**Kick-off: liquid cold plate kit for the two-socket 1U server**

Customers want 500 W processors in our 1U server, and air can no longer cool them. We need a kit of two cold plates with their hoses and couplings, fitted by our line or a field technician. The rack pumps and cools the liquid. Plan for 2,000 kits a year at a factory cost of 400 dollars.

**Cooling**
- 500 W from each processor. PG25 coolant, 2 l/min for the kit, inlet up to 50 °C.
- No point of either processor lid above 75 °C.
- At most 60 kPa lost between the couplings.
- 3 bar working pressure; no leak at 4.5 bar. No aluminium or zinc may touch the coolant.

**Room and mass**
- With the server closed, nothing inside stands more than 28 mm above the processors.
- Each plate, with its mounting and hose connections, stays within 130 x 110 mm, long side towards the rear. Hoses may run outside that.
- At most 1.8 kg dry.

**Interfaces**
- Two SP5 sockets, 206 mm apart across the server. Lid 72 x 68 mm, its top 8.8 mm above the board.
- Six M3 nuts a socket, 7 mm across, at (±52, ±25) and (0, ±43) mm from its centre, x towards the rear. Their tops are 3.5 mm above the board, measured on one board; confirm against the socket drawing. The steel plate round them is 1.5 mm high.
- Clamp force 800 to 1,100 N a processor. Contact face flat within 0.05 mm, also under pressure.
- The hoses pass a rear wall 370 mm from the line through the sockets, in slots open at the top. The rack offers UQD04 couplings: a socket for supply, a plug for return.

**Service**
- With the server off, one technician lifts the kit out from above with a T20 driver, without draining it and with no loose parts.

# The design

**Two processors, one flow**

The rack gives 2 l/min for 1,000 W. At about 0.034 kg/s and 3,900 J/kgK the coolant warms by 1,000 / (0.034 x 3,900) = 7.5 K. With a 50 °C inlet and a 75 °C lid I have 25 K for 500 W, or 0.05 K/W from lid to inlet.

In series, three hoses would do. But the second processor would get coolant already 3.8 K warmer, and the whole flow would pass both plates. I estimate 9 kPa a plate at 1 l/min. Twice the flow costs four times that, so two plates of the same design would take 72 kPa against the 60 allowed. I run them in parallel: two tees on the far plate, two elbows on the near one, and four hoses.

**Getting 500 W into the liquid**

Jets on flat copper would be simplest, but the field over the dies is only about 58 x 39 mm, or 2,260 mm². I saw slots into it, 0.5 mm wide at 0.8 mm pitch and 3 mm deep. Three cross channels part them into 106 cavities, each 17.5 mm long. Walls and floors together give roughly five times the flat area. Feeding the slots from one end is a real rival, but the liquid then warms along each slot under a thickening boundary layer. One jet into each cavity breaks that layer up, and costs only a sheet of steel.

The jet plate is 0.3 mm stainless with 0.3 mm nozzles, about as small as a laser cuts cleanly in that sheet. One litre a minute through 106 of them gives 2.2 m/s. A nozzle can stray 0.1 mm to either side and still lie over its cavity. A pin and a hollow pin place the plate. The hollow one has a 0.5 mm bore and bleeds trapped air from under the inlet room's roof. By area it also lets about 2.6% of the flow past the jets, which I accept.

The base is half-hard copper, 5 mm thick, which leaves 2 mm under the slots. Pressure wants to bow that floor and lift the cover. An 8 mm base would be stiffer, but 3 mm more over two plates of 97 cm² adds 0.52 kg and takes the kit to 2.0 kg. Instead, four tie screws run through posts in the cover into bosses on the base, in two lands left free of slots. An O-ring round each boss keeps its screw dry.

**A cover that also carries the clamp**

At 4,000 covers a year and a 400 dollar kit, I mould the cover in glass-filled PPS rather than mill it. Its roof and main walls are about 3 mm, its room is open below, and slides form the two port bores. A wall parts the inlet room from the outlet chamber. Sixteen M2.5 screws hold the rim. The perimeter seal runs on a 91 x 54 mm line, so 4.5 bar lifts with about 2,200 N, or 110 N a screw over all twenty. At 0.3 N m each gives roughly 600 N.

Separate fittings let one housing serve both plates. Each stem carries an O-ring and is locked by a flat spring fork. At 4.5 bar the 8.7 mm bore pushes it out with 27 N. The fitting can swivel, and the fork can be levered out.

**Where the hoses go**

Ports in two opposite sides of the plate are out. The hose axis lies 5.5 mm beyond the port's mouth and the hose in its sleeve is 12 mm thick, so each side grows by 11.5 mm: 115 mm across or 131 mm along, and both miss the room. Set 67 mm apart in one long side, the far plate's tees would face each other with 21 mm between their barbs, too little for two hoses to bend away. I sink two corners of the roof and stand the ports there, so the fittings lie almost wholly over the plate.

The hose must then pass between a corner screw and a middle screw. Their rows are 18 mm apart, and a 12 mm hose with two spring cups of 4.4 mm radius needs 20.8 mm. Turning the ports 4 degrees opens the gap to 21.6 mm. The hose axis is 10 mm above the copper, so the hose passes 0.8 mm under the frame.

So close to steel, a bare hose could chafe. Each hose therefore has a smooth polyolefin sleeve, 0.25 mm thick, from clamp to clamp. Over a 12 mm hose it would take more than half of the 0.4 mm beside each cup, so the hose itself is 11.5 mm.

**Springs below the roof**

Springs acting straight on the copper's edges would pull them down round the lid, with a slotted middle above it. A steel frame on the cover's roof pushes through walls and posts instead. The stack above the processor is 0.2 pad, 5 base, 16.8 cover and 3 frame: 25 mm. A 15 mm spring and a 2.6 mm head on top would make 42.6 mm. So each spring sits in a cup hung through the frame, with the screw head flush.

The spring is 1.5 mm wire, 7.5 mm outside, with six active coils: 39 N/mm. From 19.3 to 15 mm it gives about 166 N. Once the frame has bent I expect about 150 N each, or 900 N a plate. The screw's shoulder seats on the nut, so length sets the force, not torque. The cups tilt as the frame bends. The screw therefore has a 3 mm waist in a 4.6 mm hole, which leaves 0.8 mm a side for an estimated swing of 0.5 mm.

The frame is 3 mm tempered 42CrMo4. Its middle eyes hang on hooked arms. I estimate 370 MPa at the worst corner, beyond mild steel.

A clip under the base keeps each screw captive. Half-sleeve feet find the nuts before the pad lands, and stay 0.4 mm clear of the socket's plate, so the processor takes all the load.

**Making and assembling**

The base is a laser blank, milled, drilled and sawn, with the contact face cut last. Jet plate, forks and frames are laser cut; 4,000 to 8,000 a year doesn't call for press tools. Feet and fittings are moulded, and the hose necks are then turned so that no parting line lies under a hose. Cups are turned and springs coiled. Screws, clips, pins, seals, sleeved hoses, clamps, pads and couplings are bought.

Wetted parts are washed first, since one chip blocks a nozzle. Feet and pins go into the base, then jet plate and seals, cover, ties and rim screws. Fittings and forks follow, and a leak test. Then come hoses and clamps, a second leak test through the couplings for the eight hose joints, the frames with their cups over the hoses, springs, screws and clips, and last the pads.

**Check**

- Lid temperature: to be tested. I estimate 0.043 K/W, so 71.5 °C, if the flow splits evenly. The near plate gets less through its links, so the split must be worked out and that plate tested.
- Pressure loss: to be tested. The couplings take about 3 kPa each and a plate 9 kPa, so 15 of the 60 allowed; hoses and barbs add to that and are still to be summed. The tees' 4.7 mm bores carry the whole flow at 1.9 m/s, which is fast.
- 4.5 bar: to be tested on every module, and again on every kit once its hoses are on. The couplings are rated at 6.9 bar and the hose at 10.
- Wetted materials: met, with copper, stainless steel, PPS and EPDM.
- Height: met, below 28 mm. The frame is at 25 mm and the supply link, where it climbs over the return link, at about 25.5. Released screws stand at 28.7 mm, but only with the lid off.
- Plan room: met, about 116 x 97 mm over frame and barbs, within 130 x 110.
- Mass: met, about 1.5 kg against 1.8.
- Sockets and nuts: met as given. The nut's height sets the spring length, so it must be confirmed.
- Clamp force: nominally about 900 N, and 1,000 N if the frame didn't bend, between the 800 and 1,100 N asked. With tolerances it isn't shown: 0.1 mm of height shifts it by up to 23 N, and the pad thins as it melts. Spring and length tolerances must be set to suit.
- Flatness: to be tested. I estimate 0.03 mm of bow at 3 bar, which leaves little for machining: the contact face must be cut flat within 0.02 mm.
- Rear wall and couplings: met. The couplings start about 415 mm out, beyond the wall at 370, a plug on supply and a socket on return.
- Service: met, with twelve captive T20 screws and dry-break couplings. The pads must be renewed at each refit, and a removed kit stays full and must be blown out before shipping.
- Cost: not costed, so the 400 dollars is open until the parts are quoted. Moulded covers and fittings, one cover for both plates and laser-cut sheet serve it.

The tight places come from 1U and stay open: hoses within a millimetre of cups and frame, and two links that almost touch where they cross. A hose that rubs through would spray live boards, so there only sleeves and clamps can touch. But the bent frame and tilted cups narrow the gaps. Before release I must work out the loaded gaps, test the sleeves for wear under vibration, and add a spacer where the links cross, which isn't in the model yet.

design.py (build123d, millimetres) builds the pieces and their assembly, and ends with product, the parts list, where each made piece names the folder of its shop programs. Its other words: bodies: what moves as one, the first standing still; joins: how the copies of a body hold; joints: a tree, each at 0 in the pose drawn; flexible: thin and springy; stops: copies that meet at the end of a range; springs: their two ends; order: each copy with the way it comes from, and how far; show: about six seconds of the product at work; stands: false if it is held, hung or bolted down; mounted: what a wall, door or bench holds; comes_out: pulls right out; prop: only held or worked on; hosted: borne by the machine named in part_of; part_of: the larger machine; yearly: how many are made in a year; spec: the ratings, loads, sizes and flows of such a product; tools: tool points with their payload.

FILE: design.py
"""Two-socket microjet cold plate kit: two sealed plates in parallel, their sprung frames, and the hoses."""
from math import atan2, degrees, radians, tan

from build123d import *


# Host: two SP5 sockets on a board whose top is z = 0
socket_pitch = 206
chip_l, chip_w, chip_h, lid_t, socket_h = 75.4, 72, 8.8, 3, 4  # SP5 package and its heights in the socket
stiffener, stiffener_t, nut_d = (114, 94, 2), 1.5, 7  # the socket's plate and nuts
pad_l, pad_w, pad_t = 68, 64, 0.2  # interface pad
corner_x, corner_y, middle_y = 52, 25, 43  # SP5 six-screw pattern to the nearest millimetre
mounts = [(0, middle_y), (0, -middle_y), (-corner_x, corner_y), (corner_x, -corner_y),
          (-corner_x, -corner_y), (corner_x, corner_y)]  # in the order of tightening

# Outline (length, width, corner radius) and screws that base and housing share
module = (108, 92, 16)
rim_screw_xs, rim_screw_y = (9, 23.5, 38), 42
end_screw_x, end_screw_y = 49.5, 8  # two screws under each bar of the frame
module_screws = [(side * x, y) for y in (rim_screw_y, -rim_screw_y) for side in (-1, 1) for x in rim_screw_xs]
module_screws += [(side * end_screw_x, side * y) for side in (1, -1) for y in (-end_screw_y, end_screw_y)]
screw_d, screw_pitch, screw_l, screw_hole, button_d, button_h = 2.5, 0.45, 8, 2.9, 4.7, 1.4  # ISO 7380 M2.5, to 0.3 N m

# Four ties through the plenum keep the seals shut and the base flat under pressure; their screws stay dry
tie_x, tie_y = 14, 10.5
ties = [(-tie_x, -tie_y), (-tie_x, tie_y), (tie_x, tie_y), (tie_x, -tie_y)]
boss_d, boss_h, boss_edge, boss_play = 5, 2.4, 0.2, 0.3  # bosses of the base take the threads and pilot the housing
tap_drill, tie_bite, tie_tap, tie_drill = 2.05, 3.8, 5.6, 6.3  # how deep screw, tap and drill go into a boss
cap_d, cap_h, washer_d, washer_bore, washer_t = 4.5, 2.5, 6, 2.7, 0.5  # ISO 4762 and ISO 7089, M2.5, to 0.3 N m
post_d, post_hole, tie_cord, tie_gland, tie_well = 10.6, 8.6, 1.5, 1.15, 6.5
washer_h = boss_h + screw_l - tie_bite - washer_t

# Base plate of half-hard copper, in one piece with the field that catches the jets
base_t, ear_r, ear_blend = 5, 4.5, 2
slot_w, slot_pitch, slot_depth, slots, land_w = 0.5, 0.8, 3, 73, 8  # no slots cross the two lands of the ties
saw_d, saw_run = 40, 23.8  # the slots run out into the side channels on the saw's arc
slot_xs = [x for x in ((i - slots // 2) * slot_pitch for i in range(slots)) if abs(abs(x) - tie_x) > land_w / 2]
middle_w, side_w, side_y, channel_end = 4, 3, 21, 28  # three channels part the slots into two rows of cavities
outlet_x, window_y, window_d = -36, 17.5, 5

# A dowel and a hollow one place the jet plate, and let it and the housing go on one way only
dowel, vent = (outlet_x, 9), (33, 0)  # the hollow one bleeds the air under the plenum's roof into the middle channel
dowel_d, dowel_l, dowel_depth, vent_bore, drain_w = 2.5, 16, 2.5, 0.5, 1
dowel_seat, dowel_drill, dowel_room = 2.48, 2.4, 0.6

# Jet plate: one nozzle a cavity, in four lines over the dies; the base backs it, and posts and ribs hold it down
jet_plate, jet_t, jet_play, jet_recess = (86, 49, 6), 0.3, 0.3, 0.35
nozzle_d, stagger, vent_hole, dowel_slot = 0.3, 3.75, 2.52, (3.3, 2.7)
jets = [(x, side * tie_y + stagger * (-1) ** round(x / slot_pitch)) for side in (-1, 1) for x in slot_xs]
windows = [(outlet_x, y) for y in (-window_y, 0, window_y)]

# Seals, by the length, width and corner radius of their centre lines
outer_seal, outer_cord, outer_groove_w, outer_groove_depth = (91, 54, 8.5), 2.5, 3.3, 1.9  # O-ring 85 x 2.5
inner_seal, inner_cord, inner_groove_w, inner_groove_depth = (72, 45, 5.5), 1.5, 2, 1.1  # O-ring 68 x 1.5, stretched 3%
inner_seal_x = 4.5
pip_d, pip_gap, pip_pitch = 1.5, 1.3, 26  # pairs of pips pinch the inner ring, so that it stays in its groove face down

# Housing
core_draft, side_draft, wall_draft, wall = 0.6, 1, 3, 3
ledge_t, deck_t, rim_h, step_h, roof_h = 2, 2.8, 3.5, 6.5, 16.8
rim, trough, plenum, roof_edge = (104, 89.5, 14.5), (94, 77, 10), (84, 47, 4), 1
blend = 1  # inside corners
well_x, well_y, well_size, well_r = 23.5, 13, 30, 2  # the sunk corner in which a dome stands
rib_t, rib_pitch, ribs, first_rib, side_gusset, end_gusset = 1.5, 7.5, 9, -37.5, (5, 5), (5, 9)  # gussets: run and rise
end_rib_ys = (-18, -11, -4.5, 4.5, 11, 18)
pocket_xs, pocket, pocket_depth = (-30.75, 16.25, 30.75), (8, 2.5, 0.5), 1.5
notch_w, notch_depth, notch_flare, notch_r = 18, 10, 30, 4
divider_x, divider_t = inner_seal_x - inner_seal[0] / 2, 4  # parts the outlet chamber from the plenum
chamber = (5.5, inner_seal[1] - divider_t, 2)
keeper_x, keeper_l, keeper_gap = 2, 54, 6  # ribs over the jet plate; air and coolant pass at their ends and gaps

# Port; lengths along its axis from the dome's centre
port_x, port_y, port_h, port_angle = 33.5, 19.5, 10, 4
dome_r, neck_r, neck_l, barrel_l, collar_r, port_l = 7.3, 5.5, 8, 5, 6.3, 10
socket_d, socket_mouth, socket_floor, pilot_d, pilot_floor, throat_d = 8.7, 9.5, 2.2, 6.6, 0.8, 5.5
lead_from, lead_to = 4.6, 5.8  # the O-ring passes the fork's slots before it is squeezed
vault_w, vault_l, vault_h = 6.5, 15, 13  # joins the port to the top of its room

# A spring fork straddles each port and snaps into the groove of its fitting, which stays free to swivel
fork_at, fork_t, fork_r, fork_bridge, fork_drop, fork_play = 6.9, 0.8, 7.5, 1, 5, 0.2
fork_gap, fork_root, nib_r, nib_h, nib_drop = 6.6, 0.4, 2, 0.35, 2

# Fittings, for 1/4 inch hose
fitting_at, fitting_face = 15.5, 5.3
guide_d, stem_d, stem_shoulder, tip_d, tip_end, port_cord = 9.3, 8.5, 4.4, 6.5, 1, 1.5
trunk_bore, branch_bore = 4.7, 4  # for the flow of both plates and of one
barb_l, barb_d, crest_d, crest_l, nose_d = 14.5, 7.4, 8.2, 3, 6.2
tee_l, tee_h, tee_edge = 17, 10, 0.6
elbow_d, branch_d, elbow_reach, stop_d, collar_d, stop_t, web_t, web_h = 8.4, 8, 11.5, 10, 11, 1.5, 1.5, 1.5
hose_d, hose_bore, hose_gap = 12, 6.35, 0.5
sleeve_t, sleeve_at, ring_pitch = 0.25, 12, 1.5  # hose_d is over a smooth sleeve, which starts behind the clamp
clamp_bore, clamp_t, clamp_w, clamp_at, ear_w, ear_h = 11.2, 0.6, 7, 7.5, 5.5, 3

# Frame: half of its outline as x, y and corner radius; the other half is the same, turned
frame_t, bar_w = 3, 10
eye_d, eye_blend = 11, 1.5  # eyes a little wider than the bars leave a web round the cups
bar_in, bar_out = corner_x - bar_w / 2, corner_x + bar_w / 2
neck_y, body_y, hook_in, hook_out, hook_w = 3, 15, -15.5, -25, 5
hook_low, hook_high = middle_y - hook_w / 2, middle_y + hook_w / 2
frame_half = [(bar_out, corner_y, 0), (bar_in, corner_y, 0), (bar_in, neck_y, 2.5), (27, body_y, 30), (-5, body_y, 2),
              (hook_in, 27, 9.5), (hook_in, hook_low, 9.5), (0, hook_low, 0), (0, hook_high, 0), (hook_out, hook_high, 17),
              (hook_out, 17, 8), (-bar_in, neck_y, 2.5), (-bar_in, corner_y, 0), (-bar_out, corner_y, 0)]

# Sprung screws
flange_d, head_d, head_h, drive_d, drive_depth = 9.5, 7.2, 2.6, 3.9, 1.8  # T20, tightened to 1.2 N m
cup_hole, cup_seat, flange_land = 8.9, 8.95, 0.15  # pressed in and countersunk flush, 25 above the processor
sink_d, sink_depth = flange_d + 2 * flange_land, flange_land + (flange_d - cup_seat) / 2
cup_d, cup_bore, cup_l, cup_floor, cup_guide, cup_edge = 8.8, 7.8, 18.6, 1, 4.6, 0.2  # sinks the spring to stay in 1U
cup_mouth = 0.3  # leads the released screw's head back into the cup
wire_d, spring_d, spring_coils, spring_free, spring_fitted = 1.5, 7.5, 6, 19.3, 15  # 150 N each once the frame gives
shoulder_d, thread_d, thread_pitch, thread_l, release = 4, 3, 0.5, 3.5, 3.7
waist_d, shoulder_l, spring_pilot = 3, 8.5, 2  # the waist clears cup floor and spring, which swing 0.5 under load
clip_groove, clip_d, clip_t, clip_play = 3.2, 7, 0.6, 0.05  # DIN 6799

# Guide feet find the socket's nuts before the pad lands, and keep the plate from tipping under the first screw
foot_d, foot_bore, foot_floor, foot_lead, foot_gap = 10, 7.4, 1, 0.7, 0.4  # the gap leaves all the load on the processor
spigot_d, spigot_l, spigot_bore, mount_hole, spot_d = 6.48, 3.8, 4.4, 6.4, 12  # press fit

# UQD04 couplings, as length and radius from the hose's stop
plug_profile = [(0, 7.5), (8, 7.5), (8, 7.7), (11.7, 7.7), (11.7, 5.7), (15.9, 5.7), (16.4, 7.7), (18.4, 7.7),
                (21.3, 5.535), (36.4, 5.535), (37.4, 4.8)]
socket_profile = [(0, 7.5), (8, 7.5), (8, 10), (26, 10), (26, 11.75), (47, 11.75), (48, 10.75), (48, 7.8),
                  (37.3, 7.8), (34.6, 5.57), (18.6, 5.57)]
coupling_bore, hex_af, hex_l = 5, 17, 8

# Levels in the kit
base_z = chip_h + pad_t
housing_z = base_z + base_t
inner_seal_z = housing_z + (jet_t + jet_recess + inner_groove_depth) / 2
hose_z = housing_z + port_h
frame_z = housing_z + roof_h
cup_z = frame_z + frame_t
spring_z = cup_z - cup_l + cup_floor
head_z = spring_z + spring_fitted
clip_z = base_z - release - clip_t

# Hose runs as x, y and rise above the ports; where the links cross, one climbs and one dips
hose_runs = {
    "Return link": [(-74, 57, -1), (-91, 30, -5.5), (-97, -14, -8.5), (-98, -55, -8.5), (-93, -102, -4), (-80, -130, -1)],
    "Supply link": [(2, 135, 0), (-20, 135.5, 0), (-39, 140, 0), (-61, 137, 0), (-79, 117, 0), (-97, 75, 2), (-104, 23, 4),
                    (-101, -26, 4), (-77, -58, 2), (-48, -66.5, 0), (-18, -71.5, 0), (0, -71.3, 0)],
    "Return hose": [(-2, 71, 0), (19, 68, 0), (38, 66.5, 0), (56, 67.5, 0), (76, 82.5, 0), (94, 110, 0), (130, 128, 0),
                    (190, 132, 0), (250, 125.5, 0), (303, 114, 0), (352, 97, 0), (391, 78, 0)],
    "Supply hose": [(100, 141, 0), (190, 145, 0), (250, 138, 0), (309, 127, 0), (352, 114, 0), (391, 96, 0)]}
supply_end = Location((440, 72, hose_z), (0, 0, -25))
return_end = Location((428, 52, hose_z), (0, 0, -38))

half_turn = Rot(0, 0, 180)
inlet = Location((port_x, port_y, port_h), (0, 0, port_angle))  # a port lies along its own y
ports = [inlet, half_turn * inlet]
standing, hanging = (Align.CENTER, Align.CENTER, Align.MIN), (Align.CENTER, Align.CENTER, Align.MAX)


def grown(size, by):
    """The sizes of a rounded rectangle, offset."""
    return size[0] + 2 * by, size[1] + 2 * by, size[2] + by


def groove(seal, width):
    with BuildSketch() as band:
        RectangleRounded(*grown(seal, width / 2))
        RectangleRounded(*grown(seal, -width / 2), mode=Mode.SUBTRACT)
    return band.sketch


def base_outline():
    with BuildSketch() as outline:
        RectangleRounded(*module)
        with Locations(*mounts):
            Circle(ear_r)
        offset(amount=ear_blend)
        offset(amount=-ear_blend)
    return outline.sketch


def make_base():
    top = Plane.XY.offset(base_t)
    with BuildPart() as base:
        extrude(base_outline(), amount=base_t)
        with BuildSketch(top), Locations(*ties):
            Circle(boss_d / 2)
        extrude(amount=boss_h)
        chamfer(base.edges().group_by(Axis.Z)[-1], boss_edge)
        with BuildSketch(top):
            add(groove(outer_seal, outer_groove_w))
        extrude(amount=-outer_groove_depth, mode=Mode.SUBTRACT)
        with BuildSketch(top):
            SlotCenterPoint(((outlet_x + channel_end) / 2, side_y), (outlet_x, side_y), side_w)
            SlotCenterPoint((outlet_x, (side_y + window_y) / 2), (outlet_x, side_y), side_w)
            mirror(about=Plane.XZ)
            SlotCenterPoint(((outlet_x + channel_end) / 2, 0), (outlet_x, 0), middle_w)
            SlotCenterPoint(((channel_end + vent[0]) / 2, 0), vent, drain_w)
        extrude(amount=-slot_depth, mode=Mode.SUBTRACT)
        with BuildSketch(Plane.YZ), Locations((0, base_t - slot_depth + saw_d / 2)):
            SlotCenterToCenter(saw_run, saw_d)
        saw_cut = extrude(amount=slot_w / 2, both=True, mode=Mode.PRIVATE)
        with Locations(*[(x, 0) for x in slot_xs]):
            add(saw_cut, mode=Mode.SUBTRACT)
        with Locations(top.offset(boss_h)), Locations(*ties):
            Hole(screw_d / 2, tie_tap)
            Hole(tap_drill / 2, tie_drill)
        with Locations(top), Locations(dowel, vent):
            Hole(dowel_seat / 2, dowel_depth)
            Hole(dowel_drill / 2, dowel_depth + dowel_room)
        with Locations(*module_screws):
            Hole(screw_d / 2)
        with Locations(*mounts):
            Hole(mount_hole / 2)
            Hole(spot_d / 2, foot_floor)
    return base.part


def make_jet_plate():
    with BuildPart() as plate:
        with BuildSketch():
            RectangleRounded(*jet_plate)
            with Locations(*jets):
                Circle(nozzle_d / 2, mode=Mode.SUBTRACT)
            with Locations(dowel):
                SlotOverall(*dowel_slot, mode=Mode.SUBTRACT)
            with Locations(vent):
                Circle(vent_hole / 2, mode=Mode.SUBTRACT)
            with Locations(*ties):
                Circle(post_hole / 2, mode=Mode.SUBTRACT)
            with Locations(*windows):  # from the channels to the outlet chamber
                Circle(window_d / 2, mode=Mode.SUBTRACT)
        extrude(amount=jet_t)
    return plate.part


def wells(grow, floor):
    """The two corners of the plenum that are sunk for the domes."""
    with BuildPart() as pair:
        with BuildSketch(Plane.XY.offset(roof_h)):
            with Locations(*[(s * (well_x + well_size / 2), s * (well_y + well_size / 2)) for s in (1, -1)]):
                RectangleRounded(*grown((well_size, well_size, well_r), grow))
        extrude(amount=floor - roof_h, taper=side_draft)
        fillet(pair.edges().group_by(Axis.Z)[0], blend + grow / 2)
    return pair.part


def dome():
    """A port from outside: round above its axis, and drafted down to the deck."""
    with BuildPart() as tower:
        with BuildSketch() as plan:
            Circle(dome_r)
            Polygon((0, 0), (dome_r, 0), (dome_r, barrel_l), (collar_r, barrel_l + 1), (collar_r, port_l + 1),
                    (0, port_l + 1), align=None)
            Rectangle(2 * neck_r, neck_l, align=(Align.CENTER, Align.MAX))
            mirror(about=Plane.YZ)
        extrude(amount=deck_t - port_h)
        draft([f for f in tower.faces() if abs(f.normal_at().X) > 0.1], Plane.XY, side_draft)
        revolve(split(plan.sketch, Plane.YZ, mode=Mode.PRIVATE), Axis((0, 0, 0), (0, -1, 0)), 180)
        split(bisect_by=Plane((0, port_l, 0), z_dir=(0, -1, -tan(radians(side_draft)))))
    return tower.part


def port_bore(reach=1):
    """The stepped socket for a fitting's stem and O-ring, drawn on past its mouth by reach."""
    with BuildPart() as bore:
        with BuildSketch():
            Polygon((0, -vault_w / 2), (throat_d / 2, -vault_w / 2), (throat_d / 2, pilot_floor), (pilot_d / 2, pilot_floor),
                    (pilot_d / 2, socket_floor), (socket_d / 2, socket_floor), (socket_d / 2, lead_from),
                    (socket_mouth / 2, lead_to), (socket_mouth / 2, port_l + reach), (0, port_l + reach), align=None)
        revolve(axis=Axis.Y)
    return bore.part


def rooms():
    """Inlet plenum and outlet chamber, both open below."""
    with BuildPart() as hollow:
        with BuildSketch():
            with Locations((inner_seal_x, 0)):
                RectangleRounded(*grown(inner_seal, -divider_t / 2))
            with Locations((divider_x - (divider_t + chamber[0]) / 2, 0)):
                RectangleRounded(*chamber)
        extrude(amount=roof_h - wall, taper=side_draft)
        fillet(hollow.edges().group_by(Axis.Z)[-1], blend)
        add(wells(wall, step_h - wall), mode=Mode.SUBTRACT)
        with BuildSketch():
            with Locations(*[p * Pos(0, -vault_l / 2, -port_h) for p in ports]):
                SlotOverall(vault_l, vault_w, rotation=90)
            with Locations((divider_x, 0)):
                Rectangle(divider_t, plenum[1], mode=Mode.SUBTRACT)
        extrude(amount=vault_h, taper=side_draft)
    return hollow.part


def post():
    """A tie's post, whose rim clamps the jet plate on the base."""
    ceiling = roof_h - wall
    r = post_d / 2 + (ceiling - jet_t) * tan(radians(core_draft))
    with BuildPart() as column:
        with BuildSketch(Plane.XZ) as half:
            Polygon((0, jet_t), (post_d / 2, jet_t), (r, ceiling), (r + 2 * blend, ceiling), (r + 2 * blend, ceiling + blend),
                    (0, ceiling + blend), align=None)
            fillet(half.vertices().sort_by_distance((r, ceiling))[0], blend)
        revolve(axis=Axis.Z)
    return column.part


def keepers():
    """Ribs from the plenum's roof: they hold the jet plate down against a backward surge, and tie the posts to the walls."""
    with BuildPart() as webs:
        with BuildSketch(Plane.XY.offset(jet_recess)):
            with Locations((keeper_x, 0)), GridLocations(0, tie_y, 1, 3):
                Rectangle(keeper_l, rib_t)
            with GridLocations(2 * tie_x, side_y + tie_y, 2, 2):
                Rectangle(rib_t, side_y - tie_y)
            with GridLocations(0, 2 * tie_y, 1, 2):
                Rectangle(keeper_gap, 2 * rib_t, mode=Mode.SUBTRACT)
        extrude(amount=roof_h - wall, taper=-core_draft)
    return webs.part


def seal_groove():
    """The inner ring's groove, with its pips."""
    length, width, _ = inner_seal
    with BuildSketch() as plan:
        add(groove(inner_seal, inner_groove_w))
        with GridLocations(pip_pitch, width, 3, 2), GridLocations(0, pip_gap + pip_d, 1, 2):
            Circle(pip_d / 2, mode=Mode.SUBTRACT)
        with GridLocations(length, pip_pitch, 2, 2), GridLocations(pip_gap + pip_d, 0, 2, 1):
            Circle(pip_d / 2, mode=Mode.SUBTRACT)
    return plan.sketch


def fork_slots():
    """Two slots down the sides of a port, for the legs of its fork."""
    with BuildPart() as pair:
        with BuildSketch(Plane.XY.offset(-fork_drop - fork_play)), Locations((0, fork_at)):
            Rectangle(2 * fork_r, fork_t + fork_play)
            Rectangle(tip_d, 2 * fork_t, mode=Mode.SUBTRACT)
        extrude(amount=fork_drop + fork_r, taper=-core_draft)
    return pair.part


def rib(start, end, gusset):
    """A deck rib along y, from a gusset at the plenum's wall to the rim."""
    with BuildPart() as web:
        with BuildSketch(Plane.YZ):
            Polygon((start - 1, deck_t), (end + 1, deck_t), (end + 1, rim_h), (start + gusset[0], rim_h),
                    (start - 1, rim_h + gusset[1]), align=None)
        extrude(amount=rib_t / 2, both=True)
        draft(web.faces().filter_by(Axis.X), Plane.XY.offset(deck_t), wall_draft)
    return web.part


def make_housing():
    with BuildPart() as housing:
        with BuildSketch():
            RectangleRounded(*module)
        extrude(amount=ledge_t, taper=wall_draft)
        with BuildSketch(Plane.XY.offset(ledge_t)):
            RectangleRounded(*rim)
        extrude(amount=rim_h - ledge_t, taper=wall_draft)
        with BuildSketch(Plane.XY.offset(rim_h)):
            RectangleRounded(*trough)
        extrude(amount=deck_t - rim_h, mode=Mode.SUBTRACT)
        with BuildSketch(Plane.XY.offset(deck_t)):
            RectangleRounded(*plenum)
        extrude(amount=roof_h - deck_t, taper=wall_draft)
        fillet(housing.edges().group_by(Axis.Z)[-1], roof_edge)
        deck = housing.faces().filter_by(Plane.XY).filter_by_position(Axis.Z, deck_t - 0.1, deck_t + 0.1)[0]
        fillet(deck.inner_wires()[0].edges(), blend)
        with PolarLocations(0, 2), Locations(*[(first_rib + i * rib_pitch, 0) for i in range(ribs)]):
            add(rib(plenum[1] / 2, trough[1] / 2, side_gusset))
        with PolarLocations(0, 2, start_angle=90), Locations(*[(y, 0) for y in end_rib_ys]):
            add(rib(plenum[0] / 2, trough[0] / 2, end_gusset))
        add(wells(0, step_h), mode=Mode.SUBTRACT)  # the gusset beside each dome ends at the step
        with Locations(*ports):
            add(dome())
        add(rooms(), mode=Mode.SUBTRACT)
        add(keepers())
        with Locations(*ports):
            add(port_bore(), mode=Mode.SUBTRACT)
            add(fork_slots(), mode=Mode.SUBTRACT)
        with BuildSketch():
            RectangleRounded(*grown(jet_plate, jet_play))
        extrude(amount=jet_recess, mode=Mode.SUBTRACT)
        with BuildSketch(Plane.XY.offset(jet_recess)), Locations((inner_seal_x, 0)):
            add(seal_groove())
        extrude(amount=inner_groove_depth, mode=Mode.SUBTRACT)
        with Locations(*ties):
            add(post())
            Hole(post_hole / 2, tie_gland)
            Hole((boss_d + boss_play) / 2, boss_h + boss_play)
            Hole(screw_hole / 2)
        with BuildSketch(Plane.XY.offset(washer_h)), Locations(*ties):
            Circle(tie_well / 2)
        extrude(amount=roof_h - washer_h, taper=-core_draft, mode=Mode.SUBTRACT)
        with BuildSketch(Plane.XY.offset(rim_h)), Locations(*[(s * x, s * rim_screw_y) for s in (1, -1) for x in pocket_xs]):
            RectangleRounded(*pocket)
        extrude(amount=-pocket_depth, mode=Mode.SUBTRACT)
        with BuildSketch() as notch:  # flared notches pass the cups
            Trapezoid(notch_w, notch_depth, 90 - notch_flare)
            fillet(notch.vertices().group_by(Axis.Y)[-1], notch_r)
        cutter = extrude(amount=rim_h, taper=-wall_draft, mode=Mode.PRIVATE)
        with Locations(*[Location((x, y), (90 if x > 0 else -90) if x else (180 if y > 0 else 0)) for x, y in mounts]):
            add(cutter, mode=Mode.SUBTRACT)
        with Locations(*module_screws):
            Hole(screw_hole / 2)
    return housing.part


def barb(stop):
    """A hose barb along x, flared at its root; the hose goes on as far as stop, and is clamped on the turned neck."""
    root, end = stop - hose_gap, stop + barb_l
    with BuildPart() as tail:
        with BuildSketch():
            Polygon((root, 0), (end, 0), (end, nose_d / 2), (end - crest_l, crest_d / 2), (end - crest_l, barb_d / 2),
                    (stop + hose_gap, barb_d / 2), (root, barb_d / 2 + 2 * hose_gap), align=None)
        revolve(axis=Axis.X)
    return tail.part

def stem():
    """What a fitting plugs into a port, along -y: the O-ring sits on the tip, and the groove takes the fork."""
    root, shoulder, end = 1 - fitting_face, stem_shoulder - fitting_at, tip_end - fitting_at
    inner, outer = [fork_at - fitting_at + side * (fork_t + fork_play) / 2 for side in (-1, 1)]
    with BuildPart() as plug:
        with BuildSketch():
            Polygon((0, end), (tip_d / 2 - 0.2, end), (tip_d / 2, end + 0.3), (tip_d / 2, shoulder), (stem_d / 2, shoulder),
                    (stem_d / 2, inner), (tip_d / 2, inner), (tip_d / 2, outer), (guide_d / 2, outer), (guide_d / 2, root),
                    (0, root), align=None)
        revolve(axis=Axis.Y)
    return plug.part


def waterway(d, start, end):
    """A fitting's bore along x, widening toward its mouth for draft."""
    with BuildPart() as bore:
        with BuildSketch():
            Polygon((start, 0), (end, 0), (end, d / 2 + (end - start) * tan(radians(core_draft))), (start, d / 2), align=None)
        revolve(axis=Axis.X)
    return bore.part

def make_tee():
    with BuildPart() as tee:
        with BuildSketch():
            RectangleRounded(tee_l, 2 * fitting_face, tee_edge)
        extrude(amount=tee_h / 2, taper=side_draft)
        mirror(about=Plane.XY)
        add(stem())
        with PolarLocations(0, 2):
            add(barb(tee_l / 2))
            add(waterway(trunk_bore, 0, tee_l / 2 + barb_l), mode=Mode.SUBTRACT)
        add(waterway(branch_bore, 0, fitting_at - tip_end), rotation=(0, 0, -90), mode=Mode.SUBTRACT)
    return tee.part


def make_elbow():
    r, out = elbow_d / 2, elbow_d / 2 + web_h
    web_x, web_y = elbow_reach - stop_t / 2, stop_t / 2 - fitting_face
    with BuildPart() as elbow:
        with BuildSketch() as run:
            Polygon((-r, 0), (elbow_reach, 0), (elbow_reach, stop_d / 2), (elbow_reach - stop_t, stop_d / 2),
                    (elbow_reach - stop_t, r), (-r, r), align=None)
            fillet(run.vertices().group_by(Axis.X)[0].sort_by(Axis.Y)[-1], r - web_t)
        revolve(axis=Axis.X)
        with BuildSketch():
            Polygon((0, 0), (0, -fitting_face), (collar_d / 2, -fitting_face), (collar_d / 2, stop_t - fitting_face),
                    (branch_d / 2, stop_t - fitting_face), (branch_d / 2, 0), align=None)
        revolve(axis=Axis.Y)
        with BuildSketch() as web:  # rib round the outside of the bend
            Polygon((-out, out), (-out, web_y), (0, web_y), (0, 0), (web_x, 0), (web_x, r), (web_x - web_h, out),
                    align=None)
            fillet(web.vertices().group_by(Axis.X)[0].sort_by(Axis.Y)[-1], r)
        extrude(amount=web_t / 2, both=True)
        add(barb(elbow_reach))
        add(stem())
        add(waterway(branch_bore, -branch_bore / 2, elbow_reach + barb_l), mode=Mode.SUBTRACT)
        add(waterway(branch_bore, 0, fitting_at - tip_end), rotation=(0, 0, -90), mode=Mode.SUBTRACT)
    return elbow.part


def fork_outline():
    with BuildSketch() as outline:
        Circle(fork_r)
        with BuildSketch(mode=Mode.SUBTRACT) as mouth:
            Circle(fork_r - fork_bridge)
            Rectangle(fork_gap, 2 * fork_r, mode=Mode.INTERSECT)
            fillet(mouth.vertices().group_by(Axis.Y)[-1], fork_root)
        with Locations((0, -fork_drop)):
            Rectangle(2 * fork_r, fork_r, align=(Align.CENTER, Align.MAX), mode=Mode.SUBTRACT)
        with Locations((0, -nib_drop)), GridLocations(fork_gap + 2 * (nib_r - nib_h), 0, 2, 1):
            Circle(nib_r)
    return outline.sketch


def make_fork():
    with BuildPart() as fork:
        extrude(fork_outline(), amount=fork_t)
    return fork.part


def frame_outline():
    corners = frame_half + [(-x, -y, r) for x, y, r in frame_half]
    with BuildSketch() as outline:
        with BuildLine():
            FilletPolyline([c[:2] for c in corners], radius=[c[2] for c in corners], close=True)
        make_face()
        with Locations(*mounts):
            Circle(eye_d / 2)
        offset(amount=eye_blend)
        offset(amount=-eye_blend)
    return outline.sketch


def make_frame():
    with BuildPart() as frame:
        extrude(frame_outline(), amount=frame_t, dir=(0, 0, 1))
        with Locations(Plane.XY.offset(frame_t)), Locations(*mounts):
            CounterSinkHole(cup_hole / 2, sink_d / 2, counter_sink_angle=90)
    return frame.part


def make_spring_cup():
    """z = 0 is the top of the flange."""
    with BuildPart() as cup:
        with BuildSketch(Plane.XZ):
            Polygon((cup_guide / 2, -cup_l), (cup_d / 2 - cup_edge, -cup_l), (cup_d / 2, cup_edge - cup_l),
                    (cup_d / 2, -frame_t - cup_edge), (cup_seat / 2, -frame_t), (cup_seat / 2, -sink_depth),
                    (flange_d / 2, -flange_land), (flange_d / 2, 0), (cup_bore / 2 + cup_mouth, 0), (cup_bore / 2, -cup_mouth),
                    (cup_bore / 2, cup_floor - cup_l), (cup_guide / 2, cup_floor - cup_l), align=None)
        revolve(axis=Axis.Z)
    return cup.part


def make_load_spring():
    with BuildPart() as spring:
        Cylinder(spring_d / 2, spring_fitted, align=standing)
        Hole(spring_d / 2 - wire_d)
    return spring.part


def make_mount_screw():
    """z = 0 is the underside of the head; the shoulder seats on the socket's nut, and centres the cup only when released."""
    shoulder_top, cone = thread_l + shoulder_l - head_z, (shoulder_d - waist_d) / 2
    with BuildPart() as screw:
        Cylinder(head_d / 2, head_h, align=standing)
        fillet(screw.edges().group_by(Axis.Z)[-1], 0.5)
        Cylinder(shoulder_d / 2, head_z - thread_l, align=hanging)
        Cylinder(thread_d / 2, head_z, align=hanging)
        chamfer(screw.edges().group_by(Axis.Z)[0], thread_pitch)
        with BuildSketch(Plane.XZ):  # waist
            Polygon((shoulder_d / 2, shoulder_top), (shoulder_d / 2, -spring_pilot), (waist_d / 2, -spring_pilot - cone),
                    (waist_d / 2, shoulder_top + cone), align=None)
        revolve(axis=Axis.Z, mode=Mode.SUBTRACT)
        with BuildSketch(Plane.XY.offset(clip_z + clip_t - head_z)):
            Circle(shoulder_d)
            Circle(clip_groove / 2, mode=Mode.SUBTRACT)
        extrude(amount=-clip_t - clip_play, mode=Mode.SUBTRACT)
        with BuildSketch(Plane.XY.offset(head_h)):  # ISO 10664 socket
            Circle(drive_d / 2)
            with PolarLocations(0.56 * drive_d, 6):
                Circle(0.2 * drive_d, mode=Mode.SUBTRACT)
        extrude(amount=-drive_depth, mode=Mode.SUBTRACT)
    return screw.part


def make_guide_foot():
    """z = 0 is the underside of the base. Half a sleeve hangs round the nut, and leaves a way in for the clip."""
    drop = base_z - stiffener_t - foot_gap
    lean = drop * tan(radians(core_draft))
    with BuildPart() as foot:
        with BuildSketch(Plane.XZ):
            Polygon((foot_bore / 2, 0), (foot_bore / 2 + lean, foot_lead - drop), (foot_bore / 2 + foot_lead, -drop),
                    (foot_d / 2 - lean, -drop), (foot_d / 2, 0), align=None)
        revolve(axis=Axis.Z)
        split(bisect_by=Plane((0, 0, 0), z_dir=(drop, 0, lean)))
        Cylinder(foot_d / 2, foot_floor, align=standing)
        Cylinder(spigot_d / 2, foot_floor + spigot_l, align=standing)
        chamfer(foot.edges().group_by(Axis.Z)[-1], 0.3)
        Hole(spigot_bore / 2)
    return foot.part


def make_clip():
    with BuildPart() as clip:
        with BuildSketch():
            Circle(clip_d / 2)
            Circle(clip_groove / 2, mode=Mode.SUBTRACT)
            Rectangle(clip_d, 0.85 * clip_groove, align=(Align.MIN, Align.CENTER), mode=Mode.SUBTRACT)
        extrude(amount=clip_t)
    return clip.part


def make_module_screw():
    with BuildPart() as screw:
        Cylinder(button_d / 2, button_h, align=standing)
        fillet(screw.edges().group_by(Axis.Z)[-1], 1.2)
        Cylinder(screw_d / 2, screw_l, align=hanging)
        with BuildSketch(Plane.XY.offset(button_h)):
            RegularPolygon(0.75, 6, major_radius=False)
        extrude(amount=-1, mode=Mode.SUBTRACT)
    return screw.part


def make_tie_screw():
    with BuildPart() as screw:
        Cylinder(cap_d / 2, cap_h, align=standing)
        Cylinder(screw_d / 2, screw_l, align=hanging)
        with BuildSketch(Plane.XY.offset(cap_h)):
            RegularPolygon(1, 6, major_radius=False)
        extrude(amount=-1.1, mode=Mode.SUBTRACT)
    return screw.part


def make_washer():
    with BuildPart() as washer:
        Cylinder(washer_d / 2, washer_t, align=standing)
        Hole(washer_bore / 2)
    return washer.part


def make_dowel(bore=0):
    with BuildPart() as pin:
        Cylinder(dowel_d / 2, dowel_l, align=standing)
        chamfer(pin.edges().filter_by(GeomType.CIRCLE), dowel_d / 10)
        if bore:
            Hole(bore / 2)
    return pin.part


def make_seal(line, cord):
    """An O-ring as it lies in its groove."""
    path = RectangleRounded(*line).wire()
    with BuildPart() as seal:
        with BuildSketch(Plane(path @ 0, z_dir=path % 0)):
            Circle(cord / 2)
        sweep(path=path)
    return seal.part


def make_o_ring(bore, cord):
    with BuildPart() as seal:
        Torus((bore + cord) / 2, cord / 2)
    return seal.part


def make_clamp():
    """A stepless ear clamp round x, closed."""
    r = clamp_bore / 2
    with BuildPart() as clamp:
        with BuildSketch(Plane.YZ):
            Circle(r + clamp_t)
            Rectangle(ear_w / 2, r + ear_h - 1, align=(Align.CENTER, Align.MIN))
            with Locations((0, r + ear_h - 1)):
                SlotOverall(ear_w, 2)
                SlotOverall(ear_w - 2 * clamp_t, 2 - 2 * clamp_t, mode=Mode.SUBTRACT)
            Circle(r, mode=Mode.SUBTRACT)
        extrude(amount=clamp_w / 2, both=True)
        with BuildSketch(Plane.XY.offset(r + ear_h)):  # the ear's dimple
            SlotOverall(ear_w - 2, 1.6, rotation=90)
        extrude(amount=-clamp_t / 2, mode=Mode.SUBTRACT)
    return clamp.part


def rings(path, radii):
    """Discs at even steps along a path."""
    places = [i / (len(radii) - 1) for i in range(len(radii))]
    planes = [Plane(path @ t, x_dir=(path % t).cross(Vector(0, 0, 1)), z_dir=path % t) for t in places]
    return [Face(Wire.make_circle(r, plane)) for r, plane in zip(radii, planes)]


def make_hose(name):
    """From one barb's stop to another's, straight over both barbs."""
    first, last = [[(stop * Pos(x, 0)).position for x in (hose_gap, barb_l / 2, barb_l)] for _, stop in hose_ends[name]]
    path = Spline(*first, *[(x, y, hose_z + rise) for x, y, rise in hose_runs[name]], *last[::-1],
                  tangents=((first[1] - first[0]).normalized(), (last[0] - last[1]).normalized()), tangent_scalars=(1, 1))
    steps = round(path.length / ring_pitch)
    bare = [hose_d / 2 - sleeve_t] * round(sleeve_at / ring_pitch)
    with BuildPart() as hose:
        loft(rings(path, bare + [hose_d / 2] * (steps + 1 - 2 * len(bare)) + bare), ruled=True)
        loft(rings(path, [hose_bore / 2] * (steps // 4)), mode=Mode.SUBTRACT)
    return hose.part


def make_coupling(profile):
    """Half of a quick disconnect along x, with its valve open as when coupled"""
    with BuildPart() as coupling:
        with BuildSketch():
            Polygon((0, 0), *profile, (profile[-1][0], 0), align=None)
        revolve(axis=Axis.X)
        with BuildSketch(Plane.YZ):
            RegularPolygon(hex_af / 2, 6, major_radius=False)
        extrude(amount=hex_l)
        add(barb(0), rotation=(0, 0, 180))
        with Locations(Plane.YZ):
            Hole(coupling_bore / 2)
    return coupling.part


def make_pad():
    with BuildPart() as pad:
        Box(pad_l, pad_w, pad_t, align=standing)
    return pad.part


def make_processor():
    with BuildPart() as chip:
        Box(chip_l, chip_w, chip_h - socket_h - lid_t, align=standing)
        with BuildSketch(Plane.XY.offset(chip_h - socket_h)):
            RectangleRounded(*grown((pad_l, pad_w, 0), 2))
        extrude(amount=-lid_t)
    return chip.part


def make_host_socket():
    """The server's SP5 socket, with its stiffener and six receiving nuts."""
    with BuildPart() as host:
        with BuildSketch():
            RectangleRounded(*stiffener)
        extrude(amount=stiffener_t)
        Box(chip_l, chip_w, socket_h, align=standing)
        with Locations(*mounts):
            Cylinder(nut_d / 2, thread_l, align=standing)
            Hole(thread_d / 2)
    return host.part


# Places: the far plate has the tees; the near plate has the elbows, one of them turned over
sockets = [Pos(0, y) for y in (socket_pitch / 2, -socket_pitch / 2)]
mount_places = [s * Location((x, y), degrees(atan2(y, x))) for s in sockets for x, y in mounts]  # x points outward
tie_places = [s * Pos(x, y, housing_z) for s in sockets for x, y in ties]
port_places = [s * Pos(0, 0, housing_z) * p for s in sockets for p in ports]
far_in, far_out, near_in, near_out = [p * Pos(0, fitting_at) for p in port_places]
tee_stop, elbow_stop = Pos(tee_l / 2, 0), Pos(elbow_reach, 0)
hose_ends = {  # the two barbs of each hose, and their stops; x runs along the barb
    "Return link": [("Tee-2", far_out * tee_stop), ("Elbow-2", near_out * elbow_stop)],
    "Supply link": [("Tee-1", far_in * half_turn * tee_stop), ("Elbow-1", near_in * half_turn * elbow_stop)],
    "Return hose": [("Tee-2", far_out * half_turn * tee_stop), ("Coupling socket-1", return_end * half_turn)],
    "Supply hose": [("Tee-1", far_in * tee_stop), ("Coupling plug-1", supply_end * half_turn)]}

if __name__ == "__main__":
    base, nozzles, housing, fork, foot = make_base(), make_jet_plate(), make_housing(), make_fork(), make_guide_foot()
    tee, elbow, frame, cup, spring = make_tee(), make_elbow(), make_frame(), make_spring_cup(), make_load_spring()
    mount_screw, clip, module_screw, clamp = make_mount_screw(), make_clip(), make_module_screw(), make_clamp()
    pin, vent_tube, port_seal = make_dowel(), make_dowel(vent_bore), make_o_ring(tip_d, port_cord)
    tie_screw, washer, tie_seal = make_tie_screw(), make_washer(), make_o_ring(boss_d, tie_cord)
    perimeter_seal, plenum_seal = make_seal(outer_seal, outer_cord), make_seal(inner_seal, inner_cord)
    pad, processor, host_socket = make_pad(), make_processor(), make_host_socket()
    assembly = Compound(children=[
        *[s * Pos(0, 0, base_z) * base for s in sockets],  # Base plate
        *[p * Pos(0, 0, base_z) * foot for p in mount_places],  # Guide foot
        *[s * Pos(*dowel, housing_z - dowel_depth) * pin for s in sockets],  # Dowel
        *[s * Pos(*vent, housing_z - dowel_depth) * vent_tube for s in sockets],  # Vent tube
        *[s * Pos(0, 0, housing_z) * nozzles for s in sockets],  # Jet plate
        *[s * Pos(0, 0, housing_z - outer_groove_depth / 2) * perimeter_seal for s in sockets],  # Perimeter seal
        *[s * Pos(inner_seal_x, 0, inner_seal_z) * plenum_seal for s in sockets],  # Inner seal
        *[p * Pos(0, 0, tie_gland / 2) * tie_seal for p in tie_places],  # Tie seal
        *[s * Pos(0, 0, housing_z) * housing for s in sockets],  # Housing
        *[p * Pos(0, 0, washer_h) * washer for p in tie_places],  # Tie washer
        *[p * Pos(0, 0, washer_h + washer_t) * tie_screw for p in tie_places],  # Tie screw
        *[s * Pos(x, y, housing_z + rim_h) * module_screw for s in sockets for x, y in module_screws],  # Module screw
        *[p * Pos(0, (socket_floor + stem_shoulder) / 2) * Rot(90, 0, 0) * port_seal for p in port_places],  # Port seal
        *[p * tee for p in (far_in, far_out)],  # Tee
        *[p * elbow for p in (near_in * Rot(0, 180, 0), near_out)],  # Elbow
        *[p * Pos(0, fork_at + fork_t / 2) * Rot(90, 0, 0) * fork for p in port_places],  # Port fork
        Location() * make_hose("Return link"),  # Return link-1
        Location() * make_hose("Supply link"),  # Supply link-1
        Location() * make_hose("Return hose"),  # Return hose-1
        Location() * make_hose("Supply hose"),  # Supply hose-1
        *[stop * Pos(clamp_at, 0) * clamp for ends in hose_ends.values() for _, stop in ends],  # Ear clamp
        supply_end * make_coupling(plug_profile),  # Coupling plug-1
        return_end * make_coupling(socket_profile),  # Coupling socket-1
        *[s * Pos(0, 0, frame_z) * frame for s in sockets],  # Frame
        *[p * Pos(0, 0, cup_z) * cup for p in mount_places],  # Spring cup
        *[p * Pos(0, 0, spring_z) * spring for p in mount_places],  # Load spring
        *[p * Pos(0, 0, head_z) * mount_screw for p in mount_places],  # Mount screw
        *[p * Pos(0, 0, clip_z) * clip for p in mount_places],  # Clip
        *[s * Pos(0, 0, chip_h) * pad for s in sockets],  # Interface pad
        *[s * Pos(0, 0, socket_h) * processor for s in sockets],  # Processor
        *[s * host_socket for s in sockets],  # Host socket
    ])


def copies(name, count, batch=1):
    """The names of one batch of count copies."""
    return [f"{name}-{(batch - 1) * count + n + 1}" for n in range(count)]


def point(place, x, y, z=0):
    return [round(v, 2) for v in (place * Pos(x, y, z)).position]


def way(place, x, y):
    return [round(v, 4) for v in (place * Pos(x, y)).position - place.position]


def module_steps(n, fitting):
    """How one sealed module goes together."""
    steps = [{"put": [f"Base plate-{n}"]},
             {"put": copies("Guide foot", 6, n), "from": down, "travel": 10},
             {"put": [f"Dowel-{n}", f"Vent tube-{n}"], "from": up, "travel": 10},
             {"put": [f"Jet plate-{n}"], "from": up, "travel": 15},
             {"put": [f"Perimeter seal-{n}", *copies("Tie seal", 4, n)], "from": up, "travel": 15},
             {"group": f"cover {n}", "steps": [{"put": [f"Housing-{n}"]}, {"put": [f"Inner seal-{n}"], "from": down, "travel": 10}]},
             {"put": [f"@cover {n}"], "from": up, "travel": 20},
             {"put": copies("Tie washer", 4, n), "from": up, "travel": 15},
             {"put": copies("Tie screw", 4, n), "from": up, "travel": 30},
             {"put": copies("Module screw", len(module_screws), n), "from": up, "travel": 30}]  # all with thread locker
    for port, seal, plug, lock in zip(ports, copies("Port seal", 2, n), copies(fitting, 2), copies("Port fork", 2, n)):
        steps += [{"group": plug, "steps": [{"put": [plug]}, {"put": [seal], "from": way(port, 0, -1), "travel": 10}]},
                  {"put": [f"@{plug}"], "from": way(port, 0, 1), "travel": 35},
                  {"put": [lock], "from": up, "travel": 15}]
    return steps


def hose_steps(n, name):
    """A hose takes its clamps, is laid in the trough and is pushed onto its barb."""
    # A link is bent onto its second barb, and the ears are crimped once both ends are home
    return [{"group": name, "steps": [{"put": [f"{name}-1"]}, {"put": copies("Ear clamp", 2, n), "along": f"{name}-1"}]},
            {"put": [f"@{name}"], "path": [way(hose_ends[name][0][1], barb_l + 1, 0), [0, 0, 40]]}]


def frame_steps(n):
    return [{"group": f"frame {n}", "steps": [{"put": [f"Frame-{n}"]}, {"put": copies("Spring cup", 6, n), "from": up, "travel": 25}]},
            {"put": [f"@frame {n}"], "from": up, "travel": 30}]


up, down, plates = [0, 0, 1], [0, 0, -1], (1, 2)
screws, undone = dict(enumerate(mount_places, 1)), 360 * release / thread_pitch
epdm = {"material": "rubber EPDM", "finish": "black rubber"}
stainless = {"material": "stainless steel 316", "finish": "stainless steel"}
pps = {"material": "PPS-GF40", "finish": "black plastic"}

product = {
    "name": "Two-socket microjet cold plate kit",
    "yearly": 2000,
    "part_of": "1U rack server with two SP5 sockets",
    "stands": False,
    "mounted": copies("Host socket", 2),
    "pieces": {
        "Base plate": {"folder": "base", "material": "copper", "finish": "copper"},
        "Jet plate": {"folder": "jet_plate", **stainless},
        "Housing": {"folder": "housing", **pps},
        "Tee": {"folder": "tee", **pps},
        "Elbow": {"folder": "elbow", **pps},
        "Port fork": {"folder": "port_fork", "material": "stainless spring steel 301", "finish": "blackened steel", "flexible": True},
        "Guide foot": {"folder": "guide_foot", **pps},
        "Frame": {"folder": "frame", "material": "alloy steel 42CrMo4", "finish": "black paint"},
        "Spring cup": {"folder": "spring_cup", "material": "stainless steel 303", "finish": "stainless steel"},
        "Load spring": {"folder": "load_spring", "material": "spring steel", "finish": "zinc steel"},
        "Mount screw": {"bought": "captive shoulder screw, 4 mm shoulder, 3 mm waist, M3, class 10.9, T20", "hosted": True,
                        "material": "bolt steel 23MnB4", "finish": "nickel", "threads": [
            {"male": True, "d": thread_d, "pitch": thread_pitch, "from": [0, 0, thread_l - head_z], "to": [0, 0, -head_z]}]},
        "Clip": {"bought": "DIN6799 3.2"},
        "Module screw": {"bought": "ISO7380 M2.5x8", "material": "stainless steel 304", "finish": "blackened steel"},
        "Tie screw": {"bought": "ISO4762 M2.5x8", **stainless},
        "Tie washer": {"bought": "ISO7089 M2.5", **stainless},
        "Tie seal": {"bought": "ORING 5x1.5", **epdm},
        "Dowel": {"bought": "ISO2338 2.5x16", **stainless},
        "Vent tube": {"bought": "ground capillary tube 2.5 x 0.5 bore, 16 long", **stainless},
        "Port seal": {"bought": "ORING 6.5x1.5", **epdm},
        "Perimeter seal": {"bought": "EPDM O-ring, 2.5 mm cord, 275 long", **epdm},
        "Inner seal": {"bought": "EPDM O-ring, 1.5 mm cord, 218 long", **epdm},
        **{name: {"bought": "reinforced EPDM coolant hose 1/4 inch, 11.5 outside, 10 bar, burst 40 bar, "
                            "in a smooth polyolefin sleeve 0.25 thick", **epdm} for name in hose_ends},
        "Ear clamp": {"bought": "stepless ear clamp 13.3, closed", **stainless},
        "Coupling plug": {"bought": "UQD04 plug, dry break, Cv 0.8, 1/4 inch barb", **stainless},
        "Coupling socket": {"bought": "UQD04 socket, dry break, Cv 0.8, 1/4 inch barb", **stainless},
        "Interface pad": {"bought": "phase-change thermal pad 68 x 64 x 0.2, 8.5 W/mK", "material": "silicone", "finish": "grey rubber"},
        "Processor": {"bought": "SP5 processor 500 W", "prop": True, "finish": "nickel", "grams": 130},
        "Host socket": {"bought": "SP5 socket with stiffener and nuts", "prop": True, "finish": "zinc steel", "grams": 150, "threads": [
            {"male": False, "d": thread_d, "pitch": thread_pitch, "from": [x, y, thread_l], "to": [x, y, 0]} for x, y in mounts]},
    },
    "bodies": {"loop": [], **{f"screw {n}": [f"Mount screw-{n}", f"Clip-{n}"] for n in screws}},

    "joins": [
        *[[pin, f"Base plate-{n}", "press"] for n in plates for pin in (f"Dowel-{n}", f"Vent tube-{n}", *copies("Guide foot", 6, n))],
        *[[lock, plug, "snap"] for lock, plug in zip(copies("Port fork", 4), copies("Tee", 2) + copies("Elbow", 2))],
        *[[sleeve, f"Frame-{n}", "press"] for n in plates for sleeve in copies("Spring cup", 6, n)],
        *[[band, f"{name}-1", "crimp"] for n, name in enumerate(hose_ends, 1) for band in copies("Ear clamp", 2, n)],
        *[[f"{name}-1", fitting, "clamp"] for name, ends in hose_ends.items() for fitting, _ in ends],  # by the ear clamps
        *[[f"Interface pad-{n}", f"Base plate-{n}", "glue"] for n in plates],  # its own tack holds it
        *[[f"Interface pad-{n}", f"Processor-{n}", "rests"] for n in plates],
    ],
    # A screw comes out of the socket's nut only: its clip keeps it in the plate
    "joints": [{"name": f"screw {n}", "type": "screw", "on": "loop", "moves": f"screw {n}", "at": point(p, 0, 0, head_z),
                "axis": up, "pitch": thread_pitch, "range": [0, undone], "comes_out": True} for n, p in screws.items()],
    "stops": [{"joint": f"screw {n}", "at": undone, "between": [f"Clip-{n}", f"Guide foot-{n}"]} for n in screws],
    "springs": [{"copy": f"Load spring-{n}", "from": ["loop", point(p, 0, 0, spring_z)], "to": [f"screw {n}", point(p, 0, 0, head_z)]}
                for n, p in screws.items()],

    "order": [
        {"put": copies("Host socket", 2)},
        {"put": copies("Processor", 2), "from": up, "travel": 15},
        {"group": "kit", "steps": [
            *module_steps(1, "Tee"),
            {"group": "near module", "steps": module_steps(2, "Elbow")},
            {"put": ["@near module"], "from": up, "travel": 40},
            *[step for n, name in enumerate(hose_ends, 1) for step in hose_steps(n, name)],
            {"put": ["Coupling plug-1"], "from": way(supply_end, 1, 0), "travel": 30},
            {"put": ["Coupling socket-1"], "from": way(return_end, 1, 0), "travel": 30},
            *frame_steps(1),
            *frame_steps(2),
            {"put": copies("Load spring", 12), "from": up, "travel": 25},
            {"put": copies("Mount screw", 12), "from": up, "travel": 40},
            *[{"put": [f"Clip-{n}", f"Clip-{n + 6}"], "from": way(screws[n], -1, 0), "travel": 10} for n in range(1, 7)],
            {"put": copies("Interface pad", 2), "from": down, "travel": 15}]},
        {"put": ["@kit"], "from": up, "travel": 40},
    ],
    "show": [{"move": {f"screw {n}": undone for n in screws}, "seconds": 1.2},
             *[{"move": {f"screw {n}": 0, f"screw {n + 6}": 0}, "seconds": 0.8} for n in range(1, 7)]],
    "spec": {
        "watts": 1000,
        "grams": 1500,
        "mates": [["Coupling plug-1", "UQD04 plug"], ["Coupling socket-1", "UQD04 socket"]],
        "swap": {"pull": up, "grip": "Frame-1", "tools": True, "undo": copies("Mount screw", 12)},  # both frames at once
        "loop": {"of": "PG25", "lpm": 2, "bar": 3, "inlet": 50},
        "flows": [{"of": "PG25", "bar": 3, "lpm": 2, "in": point(supply_end, 30, 0), "out": point(return_end, 15, 0)}],
    },
}
